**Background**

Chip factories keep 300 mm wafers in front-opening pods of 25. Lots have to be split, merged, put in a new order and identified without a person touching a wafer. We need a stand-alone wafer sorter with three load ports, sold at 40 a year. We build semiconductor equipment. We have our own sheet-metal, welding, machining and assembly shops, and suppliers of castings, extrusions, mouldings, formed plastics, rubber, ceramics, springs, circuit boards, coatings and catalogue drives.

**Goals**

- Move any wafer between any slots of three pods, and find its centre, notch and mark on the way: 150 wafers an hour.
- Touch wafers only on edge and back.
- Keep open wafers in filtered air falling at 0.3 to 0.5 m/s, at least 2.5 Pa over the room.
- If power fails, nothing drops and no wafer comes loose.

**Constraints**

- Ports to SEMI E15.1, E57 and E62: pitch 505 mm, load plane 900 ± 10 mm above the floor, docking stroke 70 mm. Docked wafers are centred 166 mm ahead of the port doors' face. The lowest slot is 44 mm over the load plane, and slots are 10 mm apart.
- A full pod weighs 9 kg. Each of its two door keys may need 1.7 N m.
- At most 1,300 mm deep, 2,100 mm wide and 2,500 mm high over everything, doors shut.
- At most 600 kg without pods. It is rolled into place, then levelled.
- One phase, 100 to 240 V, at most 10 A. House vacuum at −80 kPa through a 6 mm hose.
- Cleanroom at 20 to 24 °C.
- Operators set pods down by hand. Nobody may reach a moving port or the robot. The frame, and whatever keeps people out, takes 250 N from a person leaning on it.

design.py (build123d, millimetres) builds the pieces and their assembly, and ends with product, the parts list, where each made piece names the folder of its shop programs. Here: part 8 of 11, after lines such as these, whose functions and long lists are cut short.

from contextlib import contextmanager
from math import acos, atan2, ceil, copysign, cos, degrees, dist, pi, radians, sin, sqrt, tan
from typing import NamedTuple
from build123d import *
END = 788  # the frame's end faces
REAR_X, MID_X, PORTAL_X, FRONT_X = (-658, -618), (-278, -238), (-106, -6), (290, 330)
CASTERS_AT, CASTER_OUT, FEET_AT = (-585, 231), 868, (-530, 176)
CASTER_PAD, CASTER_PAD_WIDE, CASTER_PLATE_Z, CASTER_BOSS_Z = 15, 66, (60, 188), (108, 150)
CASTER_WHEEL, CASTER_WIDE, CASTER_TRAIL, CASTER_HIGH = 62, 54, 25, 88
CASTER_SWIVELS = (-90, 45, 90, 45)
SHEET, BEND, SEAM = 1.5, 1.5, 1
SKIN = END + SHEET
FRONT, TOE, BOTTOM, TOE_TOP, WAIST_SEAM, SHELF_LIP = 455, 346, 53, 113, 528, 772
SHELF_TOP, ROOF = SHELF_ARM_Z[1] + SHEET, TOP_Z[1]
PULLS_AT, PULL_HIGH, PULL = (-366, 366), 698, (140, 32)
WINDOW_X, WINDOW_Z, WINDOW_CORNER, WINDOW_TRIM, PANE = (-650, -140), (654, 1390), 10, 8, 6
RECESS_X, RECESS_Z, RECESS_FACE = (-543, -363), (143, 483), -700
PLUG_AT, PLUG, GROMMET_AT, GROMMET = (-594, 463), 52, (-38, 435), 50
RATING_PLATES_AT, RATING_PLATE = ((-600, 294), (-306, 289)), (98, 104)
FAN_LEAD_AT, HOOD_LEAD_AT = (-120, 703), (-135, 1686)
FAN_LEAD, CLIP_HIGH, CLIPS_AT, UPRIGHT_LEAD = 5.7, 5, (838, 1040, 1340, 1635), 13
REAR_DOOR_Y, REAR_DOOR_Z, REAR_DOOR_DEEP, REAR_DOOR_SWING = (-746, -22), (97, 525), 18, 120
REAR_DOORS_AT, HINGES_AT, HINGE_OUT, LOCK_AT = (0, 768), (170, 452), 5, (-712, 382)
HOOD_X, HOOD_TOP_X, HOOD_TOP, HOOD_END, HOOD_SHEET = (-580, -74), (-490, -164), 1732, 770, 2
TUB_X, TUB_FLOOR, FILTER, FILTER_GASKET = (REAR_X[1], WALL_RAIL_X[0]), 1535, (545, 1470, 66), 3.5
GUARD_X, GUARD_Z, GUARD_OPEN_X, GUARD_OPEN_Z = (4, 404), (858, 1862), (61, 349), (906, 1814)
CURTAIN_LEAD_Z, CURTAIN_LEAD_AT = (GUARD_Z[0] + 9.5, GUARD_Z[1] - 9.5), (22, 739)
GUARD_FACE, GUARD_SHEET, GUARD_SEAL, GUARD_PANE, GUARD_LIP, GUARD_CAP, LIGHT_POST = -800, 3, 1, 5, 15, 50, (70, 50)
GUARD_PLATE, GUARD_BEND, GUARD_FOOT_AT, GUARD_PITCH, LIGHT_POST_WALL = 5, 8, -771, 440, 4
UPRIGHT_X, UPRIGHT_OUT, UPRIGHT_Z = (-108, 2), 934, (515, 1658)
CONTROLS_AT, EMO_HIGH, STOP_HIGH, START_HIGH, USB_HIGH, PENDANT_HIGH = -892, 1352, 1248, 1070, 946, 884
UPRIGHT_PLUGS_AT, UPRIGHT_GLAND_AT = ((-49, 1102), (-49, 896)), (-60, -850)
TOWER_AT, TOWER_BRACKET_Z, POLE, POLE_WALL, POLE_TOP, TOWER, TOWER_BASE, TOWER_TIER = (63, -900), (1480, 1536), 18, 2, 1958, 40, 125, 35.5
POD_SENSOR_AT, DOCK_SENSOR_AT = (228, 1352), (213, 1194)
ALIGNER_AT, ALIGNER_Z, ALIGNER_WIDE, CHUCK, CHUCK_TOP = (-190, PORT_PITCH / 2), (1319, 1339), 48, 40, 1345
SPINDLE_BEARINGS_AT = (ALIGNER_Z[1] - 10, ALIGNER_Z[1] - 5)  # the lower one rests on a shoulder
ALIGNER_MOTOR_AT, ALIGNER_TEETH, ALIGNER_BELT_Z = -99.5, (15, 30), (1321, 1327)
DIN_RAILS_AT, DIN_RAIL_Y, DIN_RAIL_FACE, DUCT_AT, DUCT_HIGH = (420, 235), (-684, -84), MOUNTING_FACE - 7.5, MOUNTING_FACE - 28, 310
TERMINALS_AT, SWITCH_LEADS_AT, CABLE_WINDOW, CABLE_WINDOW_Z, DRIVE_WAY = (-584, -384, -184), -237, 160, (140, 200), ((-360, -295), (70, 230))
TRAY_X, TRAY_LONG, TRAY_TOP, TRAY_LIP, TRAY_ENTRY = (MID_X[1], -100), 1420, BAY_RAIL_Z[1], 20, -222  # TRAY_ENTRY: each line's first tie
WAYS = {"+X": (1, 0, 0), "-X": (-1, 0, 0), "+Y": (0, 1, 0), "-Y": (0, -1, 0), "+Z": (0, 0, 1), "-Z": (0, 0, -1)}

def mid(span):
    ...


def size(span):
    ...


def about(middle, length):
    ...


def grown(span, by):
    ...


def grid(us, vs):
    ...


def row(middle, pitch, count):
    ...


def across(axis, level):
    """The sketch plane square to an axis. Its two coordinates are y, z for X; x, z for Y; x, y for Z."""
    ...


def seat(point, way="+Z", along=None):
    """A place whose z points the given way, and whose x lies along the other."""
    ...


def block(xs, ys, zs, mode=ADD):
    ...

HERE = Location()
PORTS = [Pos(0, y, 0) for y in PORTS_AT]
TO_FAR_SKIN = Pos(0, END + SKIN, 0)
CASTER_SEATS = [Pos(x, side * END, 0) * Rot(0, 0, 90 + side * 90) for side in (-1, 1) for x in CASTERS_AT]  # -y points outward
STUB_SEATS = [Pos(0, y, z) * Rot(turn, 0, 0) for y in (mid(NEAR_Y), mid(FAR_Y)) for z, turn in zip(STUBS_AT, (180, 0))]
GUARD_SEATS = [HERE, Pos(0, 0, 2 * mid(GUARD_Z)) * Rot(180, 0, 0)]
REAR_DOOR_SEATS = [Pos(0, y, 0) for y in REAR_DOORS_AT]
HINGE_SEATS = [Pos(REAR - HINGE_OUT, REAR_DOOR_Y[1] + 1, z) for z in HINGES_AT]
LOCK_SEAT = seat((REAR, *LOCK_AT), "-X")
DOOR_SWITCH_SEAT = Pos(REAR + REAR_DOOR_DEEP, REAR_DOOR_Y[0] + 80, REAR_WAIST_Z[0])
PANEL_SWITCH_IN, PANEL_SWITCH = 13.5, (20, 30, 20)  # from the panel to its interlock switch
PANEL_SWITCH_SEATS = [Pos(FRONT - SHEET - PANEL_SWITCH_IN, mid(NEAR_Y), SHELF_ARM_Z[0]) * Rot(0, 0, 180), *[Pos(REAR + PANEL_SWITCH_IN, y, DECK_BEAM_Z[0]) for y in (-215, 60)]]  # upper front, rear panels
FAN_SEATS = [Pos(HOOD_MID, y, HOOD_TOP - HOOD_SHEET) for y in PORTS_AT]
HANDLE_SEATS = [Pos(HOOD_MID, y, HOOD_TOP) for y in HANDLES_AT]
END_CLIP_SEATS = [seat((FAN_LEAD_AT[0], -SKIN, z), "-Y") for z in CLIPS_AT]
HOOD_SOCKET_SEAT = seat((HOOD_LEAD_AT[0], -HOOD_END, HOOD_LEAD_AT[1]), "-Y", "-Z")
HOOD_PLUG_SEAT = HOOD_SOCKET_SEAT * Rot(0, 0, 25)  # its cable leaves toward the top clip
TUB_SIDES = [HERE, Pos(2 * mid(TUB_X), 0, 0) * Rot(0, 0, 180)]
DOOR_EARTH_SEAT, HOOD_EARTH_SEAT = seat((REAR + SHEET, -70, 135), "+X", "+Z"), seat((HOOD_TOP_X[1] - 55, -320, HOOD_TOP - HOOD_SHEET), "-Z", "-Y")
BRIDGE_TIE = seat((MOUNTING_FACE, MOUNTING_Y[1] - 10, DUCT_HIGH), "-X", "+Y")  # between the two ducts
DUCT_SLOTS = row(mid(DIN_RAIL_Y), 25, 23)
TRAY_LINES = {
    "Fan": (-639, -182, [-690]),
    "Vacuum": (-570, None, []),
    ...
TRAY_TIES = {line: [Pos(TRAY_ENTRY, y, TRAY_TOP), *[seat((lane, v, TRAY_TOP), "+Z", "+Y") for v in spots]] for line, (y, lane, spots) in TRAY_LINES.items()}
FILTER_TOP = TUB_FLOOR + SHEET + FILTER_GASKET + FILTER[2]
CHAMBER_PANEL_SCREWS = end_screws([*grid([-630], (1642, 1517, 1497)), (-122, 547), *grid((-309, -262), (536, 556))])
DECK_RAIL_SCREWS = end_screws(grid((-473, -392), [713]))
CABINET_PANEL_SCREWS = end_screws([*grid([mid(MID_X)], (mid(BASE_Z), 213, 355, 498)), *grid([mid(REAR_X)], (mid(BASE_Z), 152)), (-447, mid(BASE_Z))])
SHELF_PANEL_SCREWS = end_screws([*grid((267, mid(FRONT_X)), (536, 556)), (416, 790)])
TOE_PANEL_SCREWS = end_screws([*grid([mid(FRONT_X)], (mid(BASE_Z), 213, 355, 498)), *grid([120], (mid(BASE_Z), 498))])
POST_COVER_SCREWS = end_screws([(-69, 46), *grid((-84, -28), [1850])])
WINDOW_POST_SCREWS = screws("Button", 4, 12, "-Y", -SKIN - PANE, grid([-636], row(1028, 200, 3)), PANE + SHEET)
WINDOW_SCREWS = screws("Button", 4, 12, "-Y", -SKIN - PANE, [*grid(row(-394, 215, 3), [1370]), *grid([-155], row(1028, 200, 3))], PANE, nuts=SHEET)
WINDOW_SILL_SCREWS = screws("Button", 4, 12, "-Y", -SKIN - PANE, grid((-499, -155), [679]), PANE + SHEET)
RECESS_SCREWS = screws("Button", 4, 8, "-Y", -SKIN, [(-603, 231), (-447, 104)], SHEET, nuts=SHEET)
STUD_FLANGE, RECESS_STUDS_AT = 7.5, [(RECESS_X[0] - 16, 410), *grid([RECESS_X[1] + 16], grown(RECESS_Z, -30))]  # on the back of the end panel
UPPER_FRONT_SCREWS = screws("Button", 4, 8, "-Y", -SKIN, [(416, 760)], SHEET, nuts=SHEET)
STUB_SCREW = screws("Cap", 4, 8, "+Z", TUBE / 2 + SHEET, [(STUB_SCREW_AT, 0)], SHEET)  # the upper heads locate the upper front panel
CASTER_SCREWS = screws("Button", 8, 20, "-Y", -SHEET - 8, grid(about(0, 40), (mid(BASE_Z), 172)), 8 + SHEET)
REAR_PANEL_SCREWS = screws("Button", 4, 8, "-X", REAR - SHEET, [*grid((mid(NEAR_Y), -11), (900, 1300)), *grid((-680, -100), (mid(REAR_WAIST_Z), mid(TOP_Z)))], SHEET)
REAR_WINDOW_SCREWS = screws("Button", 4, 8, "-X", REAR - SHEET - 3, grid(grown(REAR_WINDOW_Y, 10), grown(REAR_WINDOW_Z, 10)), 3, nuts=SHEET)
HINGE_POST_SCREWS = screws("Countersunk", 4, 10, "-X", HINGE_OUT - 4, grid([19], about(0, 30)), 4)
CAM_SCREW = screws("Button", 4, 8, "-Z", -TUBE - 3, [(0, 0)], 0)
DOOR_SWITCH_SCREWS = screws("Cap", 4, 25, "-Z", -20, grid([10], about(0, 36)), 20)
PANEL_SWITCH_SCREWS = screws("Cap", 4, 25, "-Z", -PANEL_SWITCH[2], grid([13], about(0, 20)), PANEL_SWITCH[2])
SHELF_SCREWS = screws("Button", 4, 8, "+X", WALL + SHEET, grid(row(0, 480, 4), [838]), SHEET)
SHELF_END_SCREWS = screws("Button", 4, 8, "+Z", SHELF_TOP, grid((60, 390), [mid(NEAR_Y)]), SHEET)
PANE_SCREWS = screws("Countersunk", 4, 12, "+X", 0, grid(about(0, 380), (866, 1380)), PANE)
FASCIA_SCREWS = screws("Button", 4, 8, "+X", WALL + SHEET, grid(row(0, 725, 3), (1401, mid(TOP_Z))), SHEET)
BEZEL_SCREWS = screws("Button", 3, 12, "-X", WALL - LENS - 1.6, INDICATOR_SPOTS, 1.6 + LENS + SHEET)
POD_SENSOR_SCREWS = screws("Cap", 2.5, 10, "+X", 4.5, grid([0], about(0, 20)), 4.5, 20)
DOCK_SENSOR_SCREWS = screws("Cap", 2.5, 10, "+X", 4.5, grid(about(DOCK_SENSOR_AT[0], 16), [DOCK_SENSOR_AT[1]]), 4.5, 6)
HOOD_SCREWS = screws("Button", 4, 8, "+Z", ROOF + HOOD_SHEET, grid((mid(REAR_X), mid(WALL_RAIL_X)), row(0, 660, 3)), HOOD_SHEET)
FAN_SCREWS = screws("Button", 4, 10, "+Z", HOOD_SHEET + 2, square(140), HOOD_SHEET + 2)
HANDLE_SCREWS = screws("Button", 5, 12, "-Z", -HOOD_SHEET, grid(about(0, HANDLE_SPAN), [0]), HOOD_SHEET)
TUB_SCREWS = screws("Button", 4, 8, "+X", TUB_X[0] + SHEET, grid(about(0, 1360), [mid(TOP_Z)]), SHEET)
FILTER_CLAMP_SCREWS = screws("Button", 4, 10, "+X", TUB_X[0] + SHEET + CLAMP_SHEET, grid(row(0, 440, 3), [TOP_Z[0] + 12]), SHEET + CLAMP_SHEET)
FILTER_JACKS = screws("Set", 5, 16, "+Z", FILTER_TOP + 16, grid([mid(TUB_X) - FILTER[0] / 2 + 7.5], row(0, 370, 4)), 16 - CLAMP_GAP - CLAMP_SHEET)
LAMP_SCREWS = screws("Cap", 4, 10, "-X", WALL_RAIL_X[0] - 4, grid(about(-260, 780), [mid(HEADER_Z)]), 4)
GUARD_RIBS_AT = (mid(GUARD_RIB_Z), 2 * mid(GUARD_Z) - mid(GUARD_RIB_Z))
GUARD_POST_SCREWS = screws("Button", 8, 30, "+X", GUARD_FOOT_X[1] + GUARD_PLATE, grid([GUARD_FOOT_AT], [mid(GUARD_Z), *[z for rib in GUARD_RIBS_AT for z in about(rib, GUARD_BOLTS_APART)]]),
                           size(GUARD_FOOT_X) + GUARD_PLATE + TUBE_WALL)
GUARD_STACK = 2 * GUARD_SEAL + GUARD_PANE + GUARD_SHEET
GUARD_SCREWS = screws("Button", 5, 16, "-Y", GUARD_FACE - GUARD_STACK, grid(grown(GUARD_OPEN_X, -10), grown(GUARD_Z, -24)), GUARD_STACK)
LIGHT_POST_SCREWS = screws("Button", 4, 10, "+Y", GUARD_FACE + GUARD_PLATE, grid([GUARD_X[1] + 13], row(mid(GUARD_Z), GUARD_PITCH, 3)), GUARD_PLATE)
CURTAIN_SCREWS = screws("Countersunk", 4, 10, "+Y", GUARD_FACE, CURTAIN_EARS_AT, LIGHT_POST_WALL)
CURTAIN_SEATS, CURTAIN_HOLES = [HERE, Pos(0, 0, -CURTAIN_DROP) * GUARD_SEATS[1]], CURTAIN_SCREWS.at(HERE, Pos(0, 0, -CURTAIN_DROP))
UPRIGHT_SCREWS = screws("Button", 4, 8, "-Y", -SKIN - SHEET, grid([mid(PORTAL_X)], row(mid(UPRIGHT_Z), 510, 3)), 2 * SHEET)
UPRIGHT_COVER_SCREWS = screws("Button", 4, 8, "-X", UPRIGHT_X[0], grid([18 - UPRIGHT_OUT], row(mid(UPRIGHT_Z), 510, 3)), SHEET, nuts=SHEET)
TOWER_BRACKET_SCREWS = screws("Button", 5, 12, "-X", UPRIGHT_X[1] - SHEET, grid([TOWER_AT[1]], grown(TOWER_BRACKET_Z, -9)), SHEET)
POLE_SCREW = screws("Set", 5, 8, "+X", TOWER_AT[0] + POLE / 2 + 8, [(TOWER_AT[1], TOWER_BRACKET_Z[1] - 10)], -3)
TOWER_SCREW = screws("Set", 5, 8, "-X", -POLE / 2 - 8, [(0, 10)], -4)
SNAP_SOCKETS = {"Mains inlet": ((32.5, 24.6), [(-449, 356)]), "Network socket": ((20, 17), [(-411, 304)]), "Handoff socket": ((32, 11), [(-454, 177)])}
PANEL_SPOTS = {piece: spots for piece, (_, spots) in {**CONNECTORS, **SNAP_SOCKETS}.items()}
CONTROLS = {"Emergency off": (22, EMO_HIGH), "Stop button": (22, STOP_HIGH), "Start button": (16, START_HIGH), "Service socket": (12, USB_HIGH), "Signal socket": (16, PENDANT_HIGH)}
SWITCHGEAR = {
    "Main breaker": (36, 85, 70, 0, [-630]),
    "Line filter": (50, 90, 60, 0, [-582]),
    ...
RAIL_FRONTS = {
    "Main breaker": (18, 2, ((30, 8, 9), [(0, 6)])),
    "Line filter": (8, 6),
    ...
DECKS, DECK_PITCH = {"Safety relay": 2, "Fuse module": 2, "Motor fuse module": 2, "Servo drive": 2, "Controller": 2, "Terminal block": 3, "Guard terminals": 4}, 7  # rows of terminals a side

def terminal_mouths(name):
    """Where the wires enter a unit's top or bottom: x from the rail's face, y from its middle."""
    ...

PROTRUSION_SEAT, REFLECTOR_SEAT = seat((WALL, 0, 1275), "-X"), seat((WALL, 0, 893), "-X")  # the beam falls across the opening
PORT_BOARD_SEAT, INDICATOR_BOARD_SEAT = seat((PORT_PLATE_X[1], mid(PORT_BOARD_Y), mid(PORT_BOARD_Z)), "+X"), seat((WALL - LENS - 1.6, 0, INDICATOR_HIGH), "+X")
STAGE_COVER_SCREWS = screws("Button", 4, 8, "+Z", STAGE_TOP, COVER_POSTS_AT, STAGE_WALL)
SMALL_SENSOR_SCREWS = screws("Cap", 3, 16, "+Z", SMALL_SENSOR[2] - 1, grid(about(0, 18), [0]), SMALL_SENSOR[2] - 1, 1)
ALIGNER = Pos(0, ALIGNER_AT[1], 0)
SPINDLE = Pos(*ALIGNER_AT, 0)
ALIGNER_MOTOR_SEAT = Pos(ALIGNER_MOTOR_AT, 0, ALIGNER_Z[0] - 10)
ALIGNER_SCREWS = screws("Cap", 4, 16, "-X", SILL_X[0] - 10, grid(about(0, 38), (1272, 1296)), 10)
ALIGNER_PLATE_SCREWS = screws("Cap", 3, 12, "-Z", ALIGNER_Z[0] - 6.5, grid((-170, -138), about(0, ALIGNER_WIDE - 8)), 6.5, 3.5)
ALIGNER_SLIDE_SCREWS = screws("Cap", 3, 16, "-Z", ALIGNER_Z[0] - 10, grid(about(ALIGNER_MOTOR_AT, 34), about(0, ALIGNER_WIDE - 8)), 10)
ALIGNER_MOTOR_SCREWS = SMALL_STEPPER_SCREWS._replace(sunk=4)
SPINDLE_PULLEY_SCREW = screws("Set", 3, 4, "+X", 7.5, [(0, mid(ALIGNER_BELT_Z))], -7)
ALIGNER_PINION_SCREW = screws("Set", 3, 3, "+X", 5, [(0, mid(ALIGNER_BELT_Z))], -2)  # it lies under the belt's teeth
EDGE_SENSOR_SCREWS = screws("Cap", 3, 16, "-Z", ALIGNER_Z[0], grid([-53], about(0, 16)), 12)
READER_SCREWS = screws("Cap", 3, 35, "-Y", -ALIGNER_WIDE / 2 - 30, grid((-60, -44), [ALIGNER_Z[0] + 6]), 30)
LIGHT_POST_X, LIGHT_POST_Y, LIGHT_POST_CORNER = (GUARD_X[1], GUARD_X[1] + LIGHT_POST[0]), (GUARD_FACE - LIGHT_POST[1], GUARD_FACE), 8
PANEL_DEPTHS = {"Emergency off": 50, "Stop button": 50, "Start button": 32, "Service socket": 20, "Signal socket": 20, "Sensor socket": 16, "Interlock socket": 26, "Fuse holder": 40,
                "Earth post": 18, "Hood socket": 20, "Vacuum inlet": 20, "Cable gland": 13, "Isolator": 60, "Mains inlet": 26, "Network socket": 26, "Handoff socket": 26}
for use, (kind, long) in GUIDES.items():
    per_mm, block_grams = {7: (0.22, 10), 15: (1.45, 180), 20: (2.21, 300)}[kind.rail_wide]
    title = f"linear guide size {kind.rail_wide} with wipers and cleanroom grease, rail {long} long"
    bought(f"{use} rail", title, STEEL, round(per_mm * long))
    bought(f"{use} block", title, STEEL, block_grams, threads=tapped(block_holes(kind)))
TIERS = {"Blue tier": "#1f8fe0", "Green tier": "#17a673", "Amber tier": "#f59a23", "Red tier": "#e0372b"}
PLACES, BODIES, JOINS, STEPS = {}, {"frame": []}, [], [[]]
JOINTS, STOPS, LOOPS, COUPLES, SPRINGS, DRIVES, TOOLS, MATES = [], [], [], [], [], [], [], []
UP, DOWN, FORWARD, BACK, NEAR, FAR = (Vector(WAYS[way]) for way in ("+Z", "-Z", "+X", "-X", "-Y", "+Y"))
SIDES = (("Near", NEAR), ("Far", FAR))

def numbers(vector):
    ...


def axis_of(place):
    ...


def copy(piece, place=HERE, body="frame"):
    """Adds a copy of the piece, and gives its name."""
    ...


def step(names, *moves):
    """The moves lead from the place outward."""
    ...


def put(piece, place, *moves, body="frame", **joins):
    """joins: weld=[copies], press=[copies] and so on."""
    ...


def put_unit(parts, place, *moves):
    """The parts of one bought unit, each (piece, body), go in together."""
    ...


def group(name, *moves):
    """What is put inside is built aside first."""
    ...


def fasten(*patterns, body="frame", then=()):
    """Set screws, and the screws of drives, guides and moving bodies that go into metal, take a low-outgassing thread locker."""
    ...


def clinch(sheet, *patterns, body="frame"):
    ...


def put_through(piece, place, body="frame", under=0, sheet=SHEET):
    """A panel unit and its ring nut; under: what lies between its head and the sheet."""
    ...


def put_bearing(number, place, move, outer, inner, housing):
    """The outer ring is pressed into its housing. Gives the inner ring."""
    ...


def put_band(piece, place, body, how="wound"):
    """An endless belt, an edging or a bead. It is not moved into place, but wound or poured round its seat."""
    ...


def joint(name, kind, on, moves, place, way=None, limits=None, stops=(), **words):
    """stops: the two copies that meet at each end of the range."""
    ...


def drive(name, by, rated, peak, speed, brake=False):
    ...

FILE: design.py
def assemble_aligner():
    motor_seat = ALIGNER * ALIGNER_MOTOR_SEAT
    with group("aligner", BACK * 60):
        arm = put("Aligner arm", ALIGNER)
        rings = [put_bearing("688", SPINDLE * Pos(0, 0, z), UP * 25, "frame", "chuck", arm) for z in SPINDLE_BEARINGS_AT]
        spindle = put("Aligner spindle", SPINDLE, UP * 35, body="chuck", press=rings)
        chuck = put("Chuck", SPINDLE, UP * 10, body="chuck", press=[spindle])
        pulley = put("Spindle pulley", SPINDLE, DOWN * 20, body="chuck")
        fasten(SPINDLE_PULLEY_SCREW.at(SPINDLE), body="chuck")
        with group("aligner drive", DOWN * 30):
            put("Aligner motor plate", ALIGNER)
            motor = put_unit([("Aligner motor case", "frame"), ("Aligner motor shaft", "aligner pinion")], motor_seat, DOWN * 25)
            fasten(ALIGNER_MOTOR_SCREWS.at(motor_seat))
            pinion = put("Aligner pinion", ALIGNER * Pos(ALIGNER_MOTOR_AT, 0, 0), UP * 15, body="aligner pinion")
            fasten(ALIGNER_PINION_SCREW.at(ALIGNER * Pos(ALIGNER_MOTOR_AT, 0, 0)), body="aligner pinion")
        band = put_band("Aligner belt", SPINDLE, "frame")
        fasten(ALIGNER_SLIDE_SCREWS.at(ALIGNER))
        with group("aligner plate", DOWN * 30):
            plate = put("Aligner plate", ALIGNER)
            put("Rotary seal", SPINDLE * Pos(0, 0, ALIGNER_Z[0] - 3), UP * 10, press=[plate])
            put("Hose fitting", SPINDLE * seat((0, ALIGNER_WIDE / 2, ALIGNER_Z[0] - 6), "+Y"), FAR * 10)
        put("Edge sensor", ALIGNER, UP * 20)
        put("Mark reader", ALIGNER, NEAR * 20)
        fasten(ALIGNER_PLATE_SCREWS.at(ALIGNER), EDGE_SENSOR_SCREWS.at(ALIGNER), READER_SCREWS.at(ALIGNER))
    fasten(ALIGNER_SCREWS.at(ALIGNER))
    joint("aligner", "hinge", "frame", "chuck", SPINDLE * Pos(0, 0, ALIGNER_Z[1]), UP)
    joint("aligner pinion", "hinge", "frame", "aligner pinion", motor_seat, UP)
    COUPLES.append({"follows": "aligner pinion", "drive": "aligner", "between": [pinion, pulley], "belt": band})
    drive("aligner", motor, 0.12, 0.13, 720)
    TOOLS.append({"on": chuck, "at": [*ALIGNER_AT, CHUCK_TOP], "payload_kg": 0.13})


def assemble_front():
    shelf = put("Shelf", HERE, UP * 20, FORWARD * 23, UP * 90, FORWARD * 500)
    for y in about(0, 2 * CURTAIN_LEAD_AT[1]):
        put("Small grommet", Pos(CURTAIN_LEAD_AT[0], y, SHELF_TOP), UP * 10, snap=[shelf])
    fasten(SHELF_SCREWS, SHELF_END_SCREWS, SHELF_END_SCREWS.far())
    for n, at in enumerate(PORTS, 1):
        put("Stage cover", at, UP * 100, body=f"stage {n}")
        fasten(STAGE_COVER_SCREWS.at(at), body=f"stage {n}")
        with group(f"port pane {n}", FORWARD * 30):
            put("Reflector", at * REFLECTOR_SEAT, BACK * 20, glue=[put("Port pane", at)])
            put("Protrusion sensor", at * PROTRUSION_SEAT, BACK * 20)
            fasten(SMALL_SENSOR_SCREWS.at(at * PROTRUSION_SEAT))
            put("Dock sensor", at, FORWARD * 20)
            fasten(DOCK_SENSOR_SCREWS.at(at))
            for side in (-1, 1) if n == len(PORTS) else (-1,):
                place = at * Pos(0, side * POD_SENSOR_AT[0], POD_SENSOR_AT[1])
                put("Pod sensor", place, FORWARD * 20)
                fasten(POD_SENSOR_SCREWS.at(place))
        fasten(PANE_SCREWS.at(at))
    with group("fascia", FORWARD * 40):
        put("Fascia", HERE)
        for at in PORTS:
            put("Indicator bezel", at, FORWARD * 10)
            put("Indicator lens", at, BACK * 10)
            put("Indicator board", at * INDICATOR_BOARD_SEAT, BACK * 20)
            fasten(BEZEL_SCREWS.at(at))
    fasten(FASCIA_SCREWS)
    put("Lower front panel", HERE, FORWARD * 130)
    fasten(STUB_SCREW.at(*STUB_SEATS))
    put("Panel switch", PANEL_SWITCH_SEATS[0], DOWN * 12, FORWARD * 60)
    fasten(PANEL_SWITCH_SCREWS.at(PANEL_SWITCH_SEATS[0]))
    with group("upper front panel", FORWARD * 80):
        panel = put("Upper front panel", HERE)
        put("Panel magnet", PANEL_SWITCH_SEATS[0], BACK * 60, glue=[panel])
        clinch(panel, UPPER_FRONT_SCREWS, UPPER_FRONT_SCREWS.far())
        for y in PULLS_AT:
            put("Pull", seat((FRONT, y, PULL_HIGH), "+X"), FORWARD * 30, snap=[panel])


def assemble_fan_unit():
    put("Chamber lamp", HERE, BACK * 30)
    fasten(LAMP_SCREWS)
    tub = put("Filter tub", HERE, UP * 350)
    fasten(TUB_SCREWS.at(*TUB_SIDES))
    JOINS.append([put_band("Tub sealant", HERE, "frame", "poured"), tub, "glue"])
    put("Filter gasket", Pos(mid(TUB_X), 0, TUB_FLOOR + SHEET), UP * 350, glue=[tub])
    put("Filter", Pos(mid(TUB_X), 0, FILTER_TOP - FILTER[2]), UP * 350)
    for place in TUB_SIDES:
        put("Filter clamp", place, Plane(place).x_dir * 10, UP * 300)
        fasten(FILTER_CLAMP_SCREWS.at(place))
    fasten(FILTER_JACKS.at(*TUB_SIDES))
    with group("hood", UP * 250):
        hood = put("Hood", HERE)
        for side, out in SIDES:
            put(f"{side} hood end", Pos(out * (HOOD_END - HOOD_SHEET / 2)), out * 20, weld=[hood])
        put_through("Hood socket", HOOD_SOCKET_SEAT, sheet=HOOD_SHEET)
        put("Hood earth stud", HOOD_EARTH_SEAT, DOWN * 20, weld=[hood])
        for n, place in enumerate(FAN_SEATS, 1):
            fan = put_unit([("Fan case", "frame"), ("Fan impeller", f"fan {n}")], place, DOWN * 100)
            put("Fan guard", place, UP * 10)
            fasten(FAN_SCREWS.at(place))
            joint(f"fan {n}", "hinge", "frame", f"fan {n}", place, UP)
            drive(f"fan {n}", fan, 0.29, 0.43, 17280)
        for place in HANDLE_SEATS:
            put("Handle", place, UP * 10)
            fasten(HANDLE_SCREWS.at(place))
    fasten(HOOD_SCREWS)
    put("Hood plug", HOOD_PLUG_SEAT, NEAR * 15)


def assemble_ends():
    for k, (side, out) in enumerate(SIDES):
        def this_end(*patterns):
            return [s.far() if side == "Far" else s for s in patterns]

        def outward(x, z):
            return seat((x, out.Y * SKIN, z), "-Y" if side == "Near" else "+Y")
        flat = (HERE, TO_FAR_SKIN)[k]
        with group(f"{side.lower()} chamber panel", out * 40):
            panel = put(f"{side} chamber panel", HERE)
            clinch(panel, *this_end(WINDOW_SCREWS))
            if side == "Near":
                put("Small grommet", outward(*FAN_LEAD_AT), out * 10, snap=[panel])
                for place in END_CLIP_SEATS:
                    put("Cable clip", place, out * 10, glue=[panel])
        with group(f"{side.lower()} cabinet panel", out * 180):
            panel = put(f"{side} cabinet panel", flat)
            if side == "Near":
                studs = [seat((x, -END, z), "+Y") for x, z in RECESS_STUDS_AT]
                for place in studs:
                    put("Weld stud", place, FAR * 10, weld=[panel])
                put("Large plug", outward(*PLUG_AT), out * 15, snap=[panel])
                for spot in RATING_PLATES_AT:
                    put("Rating plate", outward(*spot), out * 5, glue=[panel])
                with group("connector panel", FAR * 30):
                    pan = put("Connector panel", HERE)
                    clinch(pan, RECESS_SCREWS)
                    for piece, spots in PANEL_SPOTS.items():
                        for place in [seat((x, RECESS_FACE, z), "-Y") for x, z in spots]:
                            if piece in SNAP_SOCKETS:
                                put(piece, place, NEAR * 40, snap=[pan])
                            else:
                                put_through(piece, place)
                fasten(RECESS_SCREWS)
                step([copy("Flange nut", place * Pos(0, 0, SHEET)) for place in studs], FAR * 15)
        for piece in ("Shelf end panel", "Toe panel"):
            put(piece, flat, out * 20)
        cover = put(f"{side} post cover", flat, out * 20)
        if side == "Near":
            put("Large grommet", outward(*GROMMET_AT), out * 10, snap=[cover])
        fasten(*this_end(CHAMBER_PANEL_SCREWS, DECK_RAIL_SCREWS, CABINET_PANEL_SCREWS, SHELF_PANEL_SCREWS, TOE_PANEL_SCREWS, POST_COVER_SCREWS, UPPER_FRONT_SCREWS))
        pane = put("End window", Pos(0, k * (2 * SKIN + PANE), 0), out * 20)
        fasten(*this_end(WINDOW_SCREWS, WINDOW_POST_SCREWS, WINDOW_SILL_SCREWS))
        put("Window trim", Pos(2 * k * mid(WINDOW_X), 0, 0) * Rot(0, 0, 180 * k), out * 20, glue=[pane])

    for n, (place, swivel) in enumerate(zip(CASTER_SEATS, CASTER_SWIVELS), 1):
        stem = Pos((place * Pos(0, END - CASTER_OUT, 0)).position) * Rot(0, 0, swivel)
        axle = stem * seat((CASTER_TRAIL, 0, CASTER_WHEEL / 2), "+Y")
        put("Caster bracket", place, Plane(place).y_dir * -40)
        fasten(CASTER_SCREWS.at(place))
        step([copy("Caster stem", stem), copy("Caster fork", stem, f"caster {n}"), copy("Caster wheel", axle, f"caster wheel {n}")], DOWN * 110)
        put("Lock nut M16", stem * Pos(0, 0, CASTER_BOSS_Z[1]), UP * 70)
        joint(f"caster {n}", "hinge", "frame", f"caster {n}", stem * Pos(0, 0, CASTER_HIGH))
        joint(f"caster wheel {n}", "hinge", f"caster {n}", f"caster wheel {n}", axle)


def assemble_rear():
    for n, at in enumerate(REAR_DOOR_SEATS, 1):
        put("Duct cover", at, BACK * 400, snap=[f"Wire duct-{n}"])
    step([copy("Panel switch", place) for place in PANEL_SWITCH_SEATS[1:]], BACK * 60)
    fasten(PANEL_SWITCH_SCREWS.at(*PANEL_SWITCH_SEATS[1:]))
    for (side, _), place in zip(SIDES, PANEL_SWITCH_SEATS[1:]):
        with group(f"{side.lower()} rear panel", BACK * 20):
            panel = put(f"{side} rear panel", HERE)
            put("Panel magnet", place, FORWARD * 20, glue=[panel])
            if side == "Far":
                clinch(panel, REAR_WINDOW_SCREWS)
                put("Rear window", HERE, BACK * 10)
                fasten(REAR_WINDOW_SCREWS)
    fasten(REAR_PANEL_SCREWS, REAR_PANEL_SCREWS.far())
    for n, at in enumerate(REAR_DOOR_SEATS, 1):
        door, lock, hinges = f"rear door {n}", f"rear lock {n}", [at * place for place in HINGE_SEATS]
        switch = put("Door switch", at * DOOR_SWITCH_SEAT, BACK * 60)
        fasten(DOOR_SWITCH_SCREWS.at(at * DOOR_SWITCH_SEAT))
        with group(door, BACK * 40):
            leaf = put("Rear door", at, body=door)
            put("Earth stud", at * DOOR_EARTH_SEAT, FORWARD * 20, body=door, weld=[leaf])
            put("Door magnet", at * DOOR_SWITCH_SEAT, FORWARD * 20, body=door, glue=[leaf])
            leaves = [put_unit([("Hinge door leaf", door), ("Hinge post leaf", "frame")], place, BACK * 10) for place in hinges]
            JOINS.extend([welded, leaf, "weld"] for welded, _ in leaves)
            housing, barrel, *_ = put_unit([("Lock housing", door), ("Lock barrel", lock), *[("Door key", lock)] * (n == 1)], at * LOCK_SEAT, BACK * 60)
            put("Ring nut M22", at * LOCK_SEAT * Pos(0, 0, -SHEET - 4), FORWARD * 60, body=door)
        fasten(HINGE_POST_SCREWS.at(*hinges))
        cam = put("Lock cam", at * LOCK_SEAT, FORWARD * 15, body=lock)
        fasten(CAM_SCREW.at(at * LOCK_SEAT), body=lock)
        joint(door, "hinge", "frame", door, hinges[0], DOWN, (0, REAR_DOOR_SWING), [(leaf, switch), leaves[0]], after={lock: 90}, holds_by="hand")
        joint(lock, "hinge", door, lock, at * LOCK_SEAT, FORWARD, (0, 90), [(cam, housing)] * 2, holds_by=[barrel, housing])


def assemble_guards():
    for (side, out), at, curtain in zip(SIDES, GUARD_SEATS, CURTAIN_SEATS):
        with group(f"{side.lower()} guard", FORWARD * 20, out * 100):
            foot = put("Guard foot", at)
            frame = put("Guard inner frame", at, FORWARD * 20, weld=[foot])
            for up in (0, size(GUARD_RIBS_AT)):
                put("Guard rib", at * Pos(0, 0, up), out * -50, weld=[frame])
            put("Guard seal", at, out * 10)
            put("Guard pane", at, out * 10)
            put("Guard seal", at * Pos(0, -GUARD_SEAL - GUARD_PANE, 0), out * 10)
            put("Guard outer frame", Pos(0, (1 + out.Y) * (GUARD_STACK - GUARD_SHEET / 2 - GUARD_FACE), 0), out * 10)
            fasten(GUARD_SCREWS.at(at))
            with group(f"{side.lower()} light post", out * 30):
                post = put("Light post", at)
                put("Light curtain", curtain, UP * 1050)
                fasten(CURTAIN_SCREWS.at(at))
                put("Light post cap", Pos(mid(LIGHT_POST_X), -out.Y * mid(LIGHT_POST_Y), GUARD_Z[1] - 2), UP * 20, press=[post])
            fasten(LIGHT_POST_SCREWS.at(at))
            for x, (z, way) in grid(grown(GUARD_X, -GUARD_CAP / 2 - 1), list(zip(GUARD_Z, ("-Z", "+Z")))):
                place = at * seat((x, GUARD_FACE + (GUARD_PLATE - GUARD_STACK) / 2, z), way)
                put("Guard cap", place, axis_of(place) * 10, glue=[frame])
        fasten(GUARD_POST_SCREWS.at(at))


def assemble_upright():
    with group("upright back", NEAR * 30):
        clinch(put("Upright back", HERE), UPRIGHT_COVER_SCREWS)
        put_through("Cable gland", seat((*UPRIGHT_GLAND_AT, UPRIGHT_Z[0]), "-Z"))
    fasten(UPRIGHT_SCREWS)
    with group("upright cover", NEAR * 160):
        cover = put("Upright cover", HERE)
        put("Tower bracket", HERE, FORWARD * 10)
        fasten(TOWER_BRACKET_SCREWS)
        for piece, (_, z) in CONTROLS.items():
            place, guard = seat((UPRIGHT_X[1], CONTROLS_AT, z), "+X"), {"Emergency off": "Emergency shroud", "Stop button": "Stop shroud"}.get(piece)
            if guard:
                put(guard, place, FORWARD * 10)
            put_through(piece, place, under=2 if guard else 0)
        for x, z in UPRIGHT_PLUGS_AT:
            put("Small plug", seat((x, -UPRIGHT_OUT, z), "-Y"), NEAR * 12, snap=[cover])
    fasten(UPRIGHT_COVER_SCREWS)
    put("Tower pole", Pos(*TOWER_AT), UP * 30)
    foot = Pos(*TOWER_AT, POLE_TOP)
    step([copy("Tower base", foot), *[copy(tier, foot * Pos(0, 0, TOWER_BASE + k * TOWER_TIER)) for k, tier in enumerate(TIERS)]], UP * 30)
    fasten(POLE_SCREW, TOWER_SCREW.at(foot))


# Mains, 100-240 V 10 A: inlet, fuse, isolator, breaker and line filter feed terminal block 1 and the control supply;
#   behind both mains contactors, the motor supply, and through a fused terminal and the hood's plug the fans (3 x 105 W).
# Motor bus, 48 V 10 A: motor supply, zone contactors 1 and 2, brake chopper, motor fuse module; then the servo drives (aligner; track, 6 A and 18 at its peak;
#   lift with its brake, 3 A and 9), the head board (turn, reach), and through zone contactors 3 and 4 the port boards (dock, door retract, door lift).
# Actuators, 24 V 2.5 A: fuse module, zone contactors 1 and 2; then the head board (grip motor) and the column's blower,
#   and through zone contactors 3 and 4 the ports' pod latches, keys and door brakes.
# Control, 24 V 10 A: control supply, fuse module; then controller, network switch, safety relay, light curtain, pressure sensor, edge sensor and mark reader;
#   the input output module (tower, start, lamp, chuck valve, chamber pressure, the connector panel's sensors); the hand-off transceivers (SEMI E84, on RS-485);
#   the port boards (cup valve, indicator board, the end switches of latch and keys, seat, dock, pod, door, door up, door down, protrusion and mapping sensors).
# Position: the robot's axes have absolute encoders; those of the ports count from the stop that they are homed against. Each encoder has a screened cable of its own.
# Safety: the safety relay tells the controller to brake, and opens the contactors 0.3 s later. The track stops from 1 m/s in 0.2 s and 100 mm,
#   with 0.7 N on the wafer; the chopper takes its 14 J. Without power the drives short their motors and the brakes fall in.
#   Light curtain: zone contactors 3 and 4, at once. The ports halt while a pod is changed and go on when it is clear; the enclosed robot runs on.
#   Stop button, door and panel switches, outside interlocks: all four zone contactors, and the servo drives' safe torque off, until Start is pressed.
#   Emergency-off: these and both mains contactors; only the 24 V control stays on.
#   Both channels run through the five guard switches in series: relay, terminal block 2, front panel, then on the guard terminals
#   near rear panel, both doors and far rear panel, and back to the relay. The mirror contacts of each pair of contactors lie in series too,
#   so that one welded contactor bars the reset. Coils, safe torque off and the mirrors' feed are shared out on the terminal blocks.
# Vacuum, -80 kPa: from the inlet by a non-return valve through the four valves in turn, and on to the reservoir; from the valves to the cups of each door and to the aligner's chuck.
#   The valves are bistable: a pulse on one line holds, a pulse on the other releases, and without power they stay as they are.
HARNESSES, TERMINAL_ENDS = [], {}
STAND_OUT = {"JST": 3, "Micro-Fit": 8, "M8": 30, "M12": 46, "RJ45": 22, "pluggable": 10, "ferrule": 5, "ring": 11, "spade": 12, "screw": 2, "solder": 1}  # where the free length starts
NET_COLOURS = {"L": "brown", "N": "blue", "PE": "green-yellow", "+48V": "orange", "+24V": "red", "GND": "black"}
SIGNAL_COLOURS = ("white", "yellow", "green", "grey", "violet", "pink")
MAINS, POWER, CONTROL, SIGNAL, PAIR = "1.5 mm2", "0.75 mm2", "0.5 mm2", "0.25 mm2", "2x0.25 twisted cable"
PANEL_NETS = {"Interlock socket": "LOOP{0} LOOP{1}", "Signal socket": "+24V GND HANDOFF_A HANDOFF_B", "Sensor socket": "+24V GND SENSOR{0}", "Handoff socket": "TX RX GND"}
SMALL_HOSE, LARGE_HOSE, PATCH_CABLE = ("PU hose 4x2.5", 4), ("PU hose 6x4", 6), ("Cat6", 5.5)
SWITCHED_MAINS, ENCODER_CABLE = "L_ON N_ON PE", "4x0.08 screened twisted robot cable"
PANEL_SWITCH_LEAD = seat((PANEL_SWITCH[0] / 2, -PANEL_SWITCH[1] / 2, -PANEL_SWITCH[2] / 2), "-Y")
GUARD_CHAIN = ("Panel switch-1", "Panel switch-2", "Door switch-1", "Door switch-2", "Panel switch-3")


class Harness:
    """Places are given in the frame. An end's wires leave along its z and stand side by side along its x; a bundle passes a hold along its x."""

    def __init__(self, name, after, frame=HERE):
        self.frame, self.spots, self.pins = frame, {}, {}
        self.words = {"name": name, "after": after, "ends": {}, "holds": {}, "runs": [], "wires": [], "cables": []}
        HARNESSES.append(self.words)

    def add(self, kind, key, words, point, way, nets=""):
        key = f"{key} {len(self.spots)}" if key in self.spots else key
        self.words[kind][key], self.spots[key], self.pins[key] = words, (point, way), nets.split()
        return key

    def end(self, on, by, place, **words):
        at = Plane(self.frame * place)
        return self.add("ends", on, {"on": on, "by": by, "at": numbers(at.origin), "out": numbers(at.z_dir), "row": numbers(at.x_dir), **words},
                        at.origin + at.z_dir * STAND_OUT.get(by.split()[0], 0), at.z_dir)

    def plug(self, board, place, sockets, ref, **words):
        socket = sockets[ref]
        at = Plane(self.frame * place * seat((*socket.at, 3), socket.way))
        return self.add("ends", f"{board} {ref}", {"board": board, "ref": ref, **words}, at.origin + at.z_dir * (7 + STAND_OUT[socket.kind.split()[0]]), at.z_dir, socket.nets)

    def inline(self, by, point, along, **words):
        at = Plane(self.frame * seat(point, along))
        return self.add("ends", by, {"by": by, "at": numbers(at.origin), "along": numbers(at.z_dir), **words}, at.origin, at.z_dir)

    def hold(self, place, across=0, **words):
        at = Plane(self.frame * place * Pos(0, 0, across / 2))
        return self.add("holds", "hold", {**words, "at": numbers(at.origin), "along": numbers(at.x_dir)}, at.origin, at.x_dir)

    def ties(self, on, places, across, aside=0, **words):
        return [self.hold(place * Pos(0, aside, 0), across, tie=on, **words) for place in places]

    def tape(self, on, point, way, along, across, **words):
        """A cable tie on a self-adhesive mount."""
        return self.hold(seat(point, way, along), across, by="tape", on=on, **words)

    def clip(self, place, **words):
        return self.hold(place * Rot(0, 0, 90), 2 * CLIP_HIGH, by=f"Cable clip-{PLACES['Cable clip'].index(place) + 1}", **words)

    def fork(self, point, along):
        return self.hold(seat(point, "+X" if along[1] != "X" else "+Z", along))

    def run(self, *way, **words):
        """Ends, holds and the points between them. A number is the free length of a loop that moves; other lengths follow from the points."""
        via, points, given = [way[0]], [], None
        for item in way[1:]:
            if isinstance(item, str):
                via += [given or self.length(via[-1], points, item), *map(numbers, points), item]
                points, given = [], None
            elif isinstance(item, (int, float)):
                given = item
            else:
                points.append(item.position if isinstance(item, Location) else (self.frame * Pos(*item)).position)
        self.words["runs"].append({"via": via, **words})

    def length(self, first, points, last):
        """Chord by chord, with an allowance for the bend that leaves each end."""
        line = [self.spots[first][0], *points, self.spots[last][0]]
        chords = [b - a for a, b in zip(line, line[1:])]
        bends = [min(chord.length, 100) * (1 - abs(chord.normalized().dot(self.spots[key][1]))) / 5 for key, chord in ((first, chords[0]), (last, chords[-1]))]
        bends += [min(a.length, b.length, 60) * (1 - a.normalized().dot(b.normalized())) / 12 for a, b in zip(chords, chords[1:])]
        return ceil(sum(chord.length for chord in chords) + sum(bends) + 0.2)

    def pin(self, key, net):
        """The board's first free pin of this net, or the end's next pin."""
        pins = self.pins[key]
        if self.words["ends"][key].get("by") == "splice":
            return "1"
        if net not in pins:
            pins.append(net)
        k = pins.index(net)
        pins[k] = net if self.words["ends"][key].get("by") == "strip" else None
        return str(k + 1)

    def cores(self, first, last, nets):
        return [(net, self.pin(first, net), self.pin(last, net), NET_COLOURS.get(net.split("_")[0], SIGNAL_COLOURS[k % len(SIGNAL_COLOURS)])) for k, net in enumerate(nets.split())]

    def wires(self, first, last, nets, size, amps):
        self.words["wires"] += [[net, f"{first}.{a}", f"{last}.{b}", f"{size} {colour}", amps * (net != "PE")] for net, a, b, colour in self.cores(first, last, nets)]

    def cable(self, first, last, nets, kind, amps, loaded=None, **words):
        """loaded: so many cores carry the current, the others are signals."""
        cores = [[*core, amps if core[0] != "PE" and k < (loaded or k + 1) else 0.05] for k, core in enumerate(self.cores(first, last, nets))]
        self.words["cables"].append({"kind": kind, "from": first, "to": last, "cores": cores, **words})

    def stepper(self, first, last, nets, kind, amps):
        """The phases and a brake go in one cable, the encoder in a screened one of its own."""
        nets = nets.split()
        self.cable(first, last, " ".join(nets[:4] + nets[8:]), kind, amps, 4)
        self.cable(first, last, " ".join(nets[4:8]), ENCODER_CABLE, 0.05)

    def line(self, first, last, kind):
        """A hose or a ready-made cable."""
        self.words["cables"].append({"kind": kind[0], "d": kind[1], "from": first, "to": last})

    def gear(self, piece, n=1, side="-Z", off=0, by="ferrule", **words):
        """The terminals of a unit on the mounting plates."""
        _, high, _, rail, spots = SWITCHGEAR[piece]
        key = self.end(f"{piece}-{n}", by, seat((DUCT_AT, spots[n - 1] + off, DIN_RAILS_AT[rail] + WAYS[side][2] * high / 2), side, "+Y"), **words)
        if by == "ferrule":
            TERMINAL_ENDS.setdefault((piece, spots[n - 1], side), []).append((self.words["ends"][key], self.pins[key], off))
        return key

    def guard_terminal(self, switch, side):
        """The four-deck terminal of this guard switch."""
        return self.gear("Guard terminals", side=side, off=row(0, *RAIL_FRONTS["Guard terminals"][:2])[GUARD_CHAIN.index(switch) - 1])

    def panel(self, piece, n=1, by="solder", **words):
        """The back of a unit in the connector panel."""
        x, z = PANEL_SPOTS[piece][n - 1]
        return self.end(f"{piece}-{n}", by, seat((x, RECESS_FACE + PANEL_DEPTHS[piece], z), "+Y"), **words)

    def stud(self, on, place):
        return self.end(on, "ring M5", place * seat((0, 0, 1), "+X", "+Z"))

    def tray(self, line, across, aside=0):
        """The way from the bay into the cable tray, and along the line's lane."""
        (y, lane, spots), (entry, *ties) = TRAY_LINES[line], self.ties("Cable tray-1", TRAY_TIES[line], across, aside)
        return [entry, *[Pos(lane + 0.3 * (TRAY_ENTRY - lane), y + 0.3 * (first - y), TRAY_TOP + across / 2) for first in spots[:1]], *ties]

    def field(self, line, across, off=0, aside=0):
        """A field terminal, and the way from it through the plate's window and along the tray."""
        y, blocks = TRAY_LINES[line][0], SWITCHGEAR["Terminal block"][4]
        block = min(blocks, key=lambda at: abs(at - y))
        terminal = self.gear("Terminal block", blocks.index(block) + 1, off=y + off - block)
        return terminal, Pos(DUCT_AT + 10, y + off, mid(CABLE_WINDOW_Z)), Pos(mid(MID_X) - 6, y + aside, CABLE_WINDOW_Z[0] + 2 + across / 2), *self.tray(line, across, aside)


def socket_nets(piece):
    """The nets of each such socket in the connector panel; the interlocks lie in series."""
    return [PANEL_NETS[piece].format(n, n + 1) for n in range(1, len(PANEL_SPOTS[piece]) + 1)]


def chain_link(k):
    """Both channels, behind so many guard switches."""
    return f"SHUT_A{k} SHUT_B{k}"


def switch_nets(switch):
    """Its contacts lie between cores 1 and 3, and 2 and 4. The odd link comes first, so that neighbours are bridged deck to deck."""
    k = GUARD_CHAIN.index(switch)
    return " ".join(chain_link(link) for link in ((k, k + 1) if k % 2 else (k + 1, k)))


def land_wires():
    """Each conductor gets a terminal of its own: in a single row from the first on, else the free ones nearest to its bundle."""
    for (piece, middle, _), ends in TERMINAL_ENDS.items():
        free = terminal_mouths(piece)
        for words, pins, off in sorted(ends, key=lambda end: len(end[1])):
            if piece in DECKS:
                free.sort(key=lambda mouth: (round(abs(mouth[1] - off), 1), *mouth[::-1]))
            taken = sorted((free.pop(0) for _ in pins), key=lambda mouth: mouth[::-1])
            words["pins"] = {str(k): numbers((DIN_RAIL_FACE + x, middle + y, words["at"][2])) for k, (x, y) in enumerate(taken, 1)}

def link_contactors():
    """A pair takes its line at the first one's duct side, and gives it out at the second's; links join their other sides."""
    for name, piece, first, poles in (("Mains", "Contactor", 1, [("L_BETWEEN N_BETWEEN", MAINS, 7)]),
                                      ("Robot", "Zone contactor", 1, [("+48V_BETWEEN", MAINS, 8), ("+24V_BETWEEN", CONTROL, 2)]),
                                      ("Ports", "Zone contactor", 3, [("+48V_LINK", MAINS, 6), ("+24V_LINK", CONTROL, 2)])):
        h, side = Harness(f"{name} contactor links", "@control plate"), ("+Z", "-Z")[SWITCHGEAR[piece][3]]
        ends = [h.gear(piece, n, side) for n in (first, first + 1)]
        h.run(ends[0], 84, Pos((h.spots[ends[0]][0] + h.spots[ends[1]][0]) / 2 + Vector(WAYS[side]) * 28), ends[1])
        for nets, section, amps in [*poles, (f"{name.upper()}_MIRROR", SIGNAL, 0.05)]:
            h.wires(*ends, nets, section, amps)


def wire_cabinet():
    h = Harness("Cabinet", "@control plate")
    units = {f"{piece} {n}" if spots[1:] else piece: h.gear(piece, n, ("-Z", "+Z")[rail])
             for piece, (*_, rail, spots) in SWITCHGEAR.items() if piece != "Guard terminals" for n in range(1, len(spots) + 1)}
    inputs = units["Relay inputs"] = h.gear("Safety relay", side="+Z")
    units["Chain feed"], units["Chain return"] = (h.guard_terminal(GUARD_CHAIN[k], "-Z") for k in (1, -1))
    _, relay, top = h.spots[inputs][0]
    riser = relay + SWITCHGEAR["Safety relay"][0] / 2 + 7.5  # the inputs climb beside the relay to its top
    climb = [(DUCT_AT, y, z) for y, z in ((relay + 4, top + 22), (mid((relay, riser)), top + 34), (riser - 2, top + 18), (riser, top - 10), (riser, DUCT_HIGH + 60))]
    slots = {}
    for key in units.values():
        slots.setdefault(min([shift + y for shift in REAR_DOORS_AT for y in DUCT_SLOTS], key=lambda y: abs(y - (riser if key == inputs else h.spots[key][0].Y))), []).append(key)
    first, *between, last = sorted(slots)
    forks = [h.fork((DUCT_AT, y - copysign(22, y), DUCT_HIGH), "+Y") for y in between]
    for y, fork in zip([first, *between, last], [forks[0], *forks, forks[-1]]):
        for key in slots[y]:
            up = copysign(1, h.spots[key][0].Z - DUCT_HIGH)
            h.run(key, *climb * (key == inputs), (DUCT_AT, y, DUCT_HIGH + up * 20), (DUCT_AT, y - copysign(6, y), DUCT_HIGH + up * 6), fork,
                  **({"in": f"Wire duct-{1 + (y > 0)}"} if y in (first, last) else {"dressed": True} if key == inputs else {}))
    near, far = ([fork for y, fork in zip(between, forks) if side * y > 0] for side in (-1, 1))
    h.run(*near, **{"in": "Wire duct-1"})
    h.run(near[-1], *h.ties("Mounting plate-1", [BRIDGE_TIE], 18), (DUCT_AT, DIN_RAIL_Y[1] + 130, DUCT_HIGH), far[0], cover="spiral")
    h.run(*far, **{"in": "Wire duct-2"})
    drives, zones = [f"Servo drive {n}" for n in (1, 2, 3)], [f"Zone contactor {n}" for n in (1, 2, 3, 4)]
    for source, loads, nets, size, amps in [
            ("Main breaker", ["Line filter"], "L_BREAKER N_BREAKER", MAINS, 7),
            ("Terminal block 1", ["Line filter", "Control supply"], "L N PE", MAINS, 7),
            ("Terminal block 1", ["Contactor 1"], "L N", MAINS, 7),
            ("Contactor 2", ["Terminal block 1"], "L_ON N_ON", MAINS, 7),
            ("Terminal block 1", ["Motor supply"], SWITCHED_MAINS, MAINS, 3),
            ("Motor supply", zones[:1], "+48V_SUPPLY", MAINS, 8),
            (zones[1], ["Motor fuse module"], "+48V_SAFE", MAINS, 8),
            ("Motor fuse module", ["Brake chopper"], "+48V_SAFE GND", MAINS, 1),
            ("Motor fuse module", [drives[1], zones[2]], "+48V", MAINS, 6),
            (zones[3], ["Terminal block 3"], "+48V_PORTS", MAINS, 6),
            ("Fuse module", zones[:1], "+24V", CONTROL, 2),
            ("Terminal block 4", zones[1:3], "+24V_SAFE", CONTROL, 2),
            (zones[3], ["Terminal block 3"], "+24V_MOVE", CONTROL, 2),
            ("Terminal block 3", ["Motor supply", "Control supply", "Terminal block 4"], "GND", MAINS, 6),
            ("Terminal block 3", ["Terminal block 1"], "GND>PE", MAINS, 0),
            ("Control supply", ["Fuse module"], "+24V_SUPPLY", MAINS, 5),
            ("Motor fuse module", [*drives[::2], "Terminal block 4"], "+48V", POWER, 3),
            ("Terminal block 4", [drives[1], "Motor fuse module"], "GND", MAINS, 6),
            ("Terminal block 4", drives[::2], "GND", POWER, 3),
            ("Terminal block 1", ["Terminal block 4"], "PE", MAINS, 0),
            ("Terminal block 4", drives, "+24V PE", POWER, 0.3),
            ("Fuse module", ["Terminal block 2", *["Terminal block 3"] * len(PORTS), "Terminal block 4", "Input output module", "Controller"], "+24V", CONTROL, 1),
            ("Terminal block 3", ["Terminal block 2", "Fuse module"], "GND", CONTROL, 1),
            ("Terminal block 4", ["Input output module", "Controller"], "GND", CONTROL, 1),
            ("Terminal block 4", ["Network switch", "Pressure sensor"], "+24V GND", CONTROL, 0.2),
            ("Terminal block 2", ["Safety relay"], "+24V GND", CONTROL, 0.5),
            ("Terminal block 2", ["Relay inputs"], "EMO1_FEED EMO1 EMO2_FEED EMO2 OSSD1 OSSD2 LOOP1 LOOP3 ENABLE1 ENABLE2 STOP_FEED STOP START_FEED START", SIGNAL, 0.05),
            ("Relay inputs", ["Terminal block 2"], chain_link(0), SIGNAL, 0.05),
            ("Terminal block 2", ["Chain feed"], chain_link(1), SIGNAL, 0.05),
            ("Chain return", ["Relay inputs"], chain_link(len(GUARD_CHAIN)), SIGNAL, 0.05),
            ("Safety relay", ["Terminal block 3"], "MAINS_COIL DROPPED_FEED", SIGNAL, 0.4),
            ("Safety relay", ["Terminal block 4"], "ROBOT_COIL PORTS_COIL STO1 STO2", SIGNAL, 0.4),
            ("Terminal block 3", ["Contactor 1", "Terminal block 4"], "DROPPED_FEED", SIGNAL, 0.05),
            ("Terminal block 4", zones[::2], "DROPPED_FEED", SIGNAL, 0.05),
            ("Contactor 2", ["Safety relay"], "MAINS_DROPPED", SIGNAL, 0.05),
            (zones[1], ["Safety relay"], "ROBOT_DROPPED", SIGNAL, 0.05),
            (zones[3], ["Safety relay"], "PORTS_DROPPED", SIGNAL, 0.05),
            ("Terminal block 3", ["Contactor 1", "Contactor 2"], "MAINS_COIL GND", SIGNAL, 0.2),
            ("Terminal block 4", zones[:2], "ROBOT_COIL GND", SIGNAL, 0.2),
            ("Terminal block 4", zones[2:], "PORTS_COIL GND", SIGNAL, 0.2),
            ("Terminal block 4", drives, "STO1 STO2", SIGNAL, 0.05),
            ("Safety relay", ["Controller"], "STOPPING PORTS_HELD", SIGNAL, 0.05),
            ("Input output module", ["Terminal block 2"], "START RED AMBER GREEN BLUE TOWER_GND", SIGNAL, 0.1),
            ("Input output module", ["Terminal block 2"], " ".join(socket_nets("Sensor socket")).replace("+24V GND", ""), SIGNAL, 0.05),
            ("Input output module", ["Terminal block 4"], "LAMP CHUCK_HOLD CHUCK_RELEASE CHUCK_VACUUM EDGE", CONTROL, 0.4),
            ("Input output module", ["Pressure sensor"], "PRESSURE", SIGNAL, 0.05)]:
        for load in loads:
            h.wires(units[source], units[load], nets, size, amps)
    h.cable(units["Controller"], units["Terminal block 3"], "BUS_A BUS_B", PAIR, 0.05)
    h.cable(units["Controller"], units["Terminal block 2"], "HANDOFF_A HANDOFF_B", PAIR, 0.05)
    for block, nets in ((2, "TX RX GND"), (2, "SERVICE_TX SERVICE_RX SERVICE_GND"), (4, "MARK_TX MARK_RX GND")):
        h.cable(units["Controller"], units[f"Terminal block {block}"], nets, "3x0.14 cable", 0.05)
    chain = ["Controller", *drives, "Terminal block 4"]
    for source, load in zip(chain, chain[1:]):
        h.cable(units[source], units[load], "CANH CANL", PAIR, 0.05)
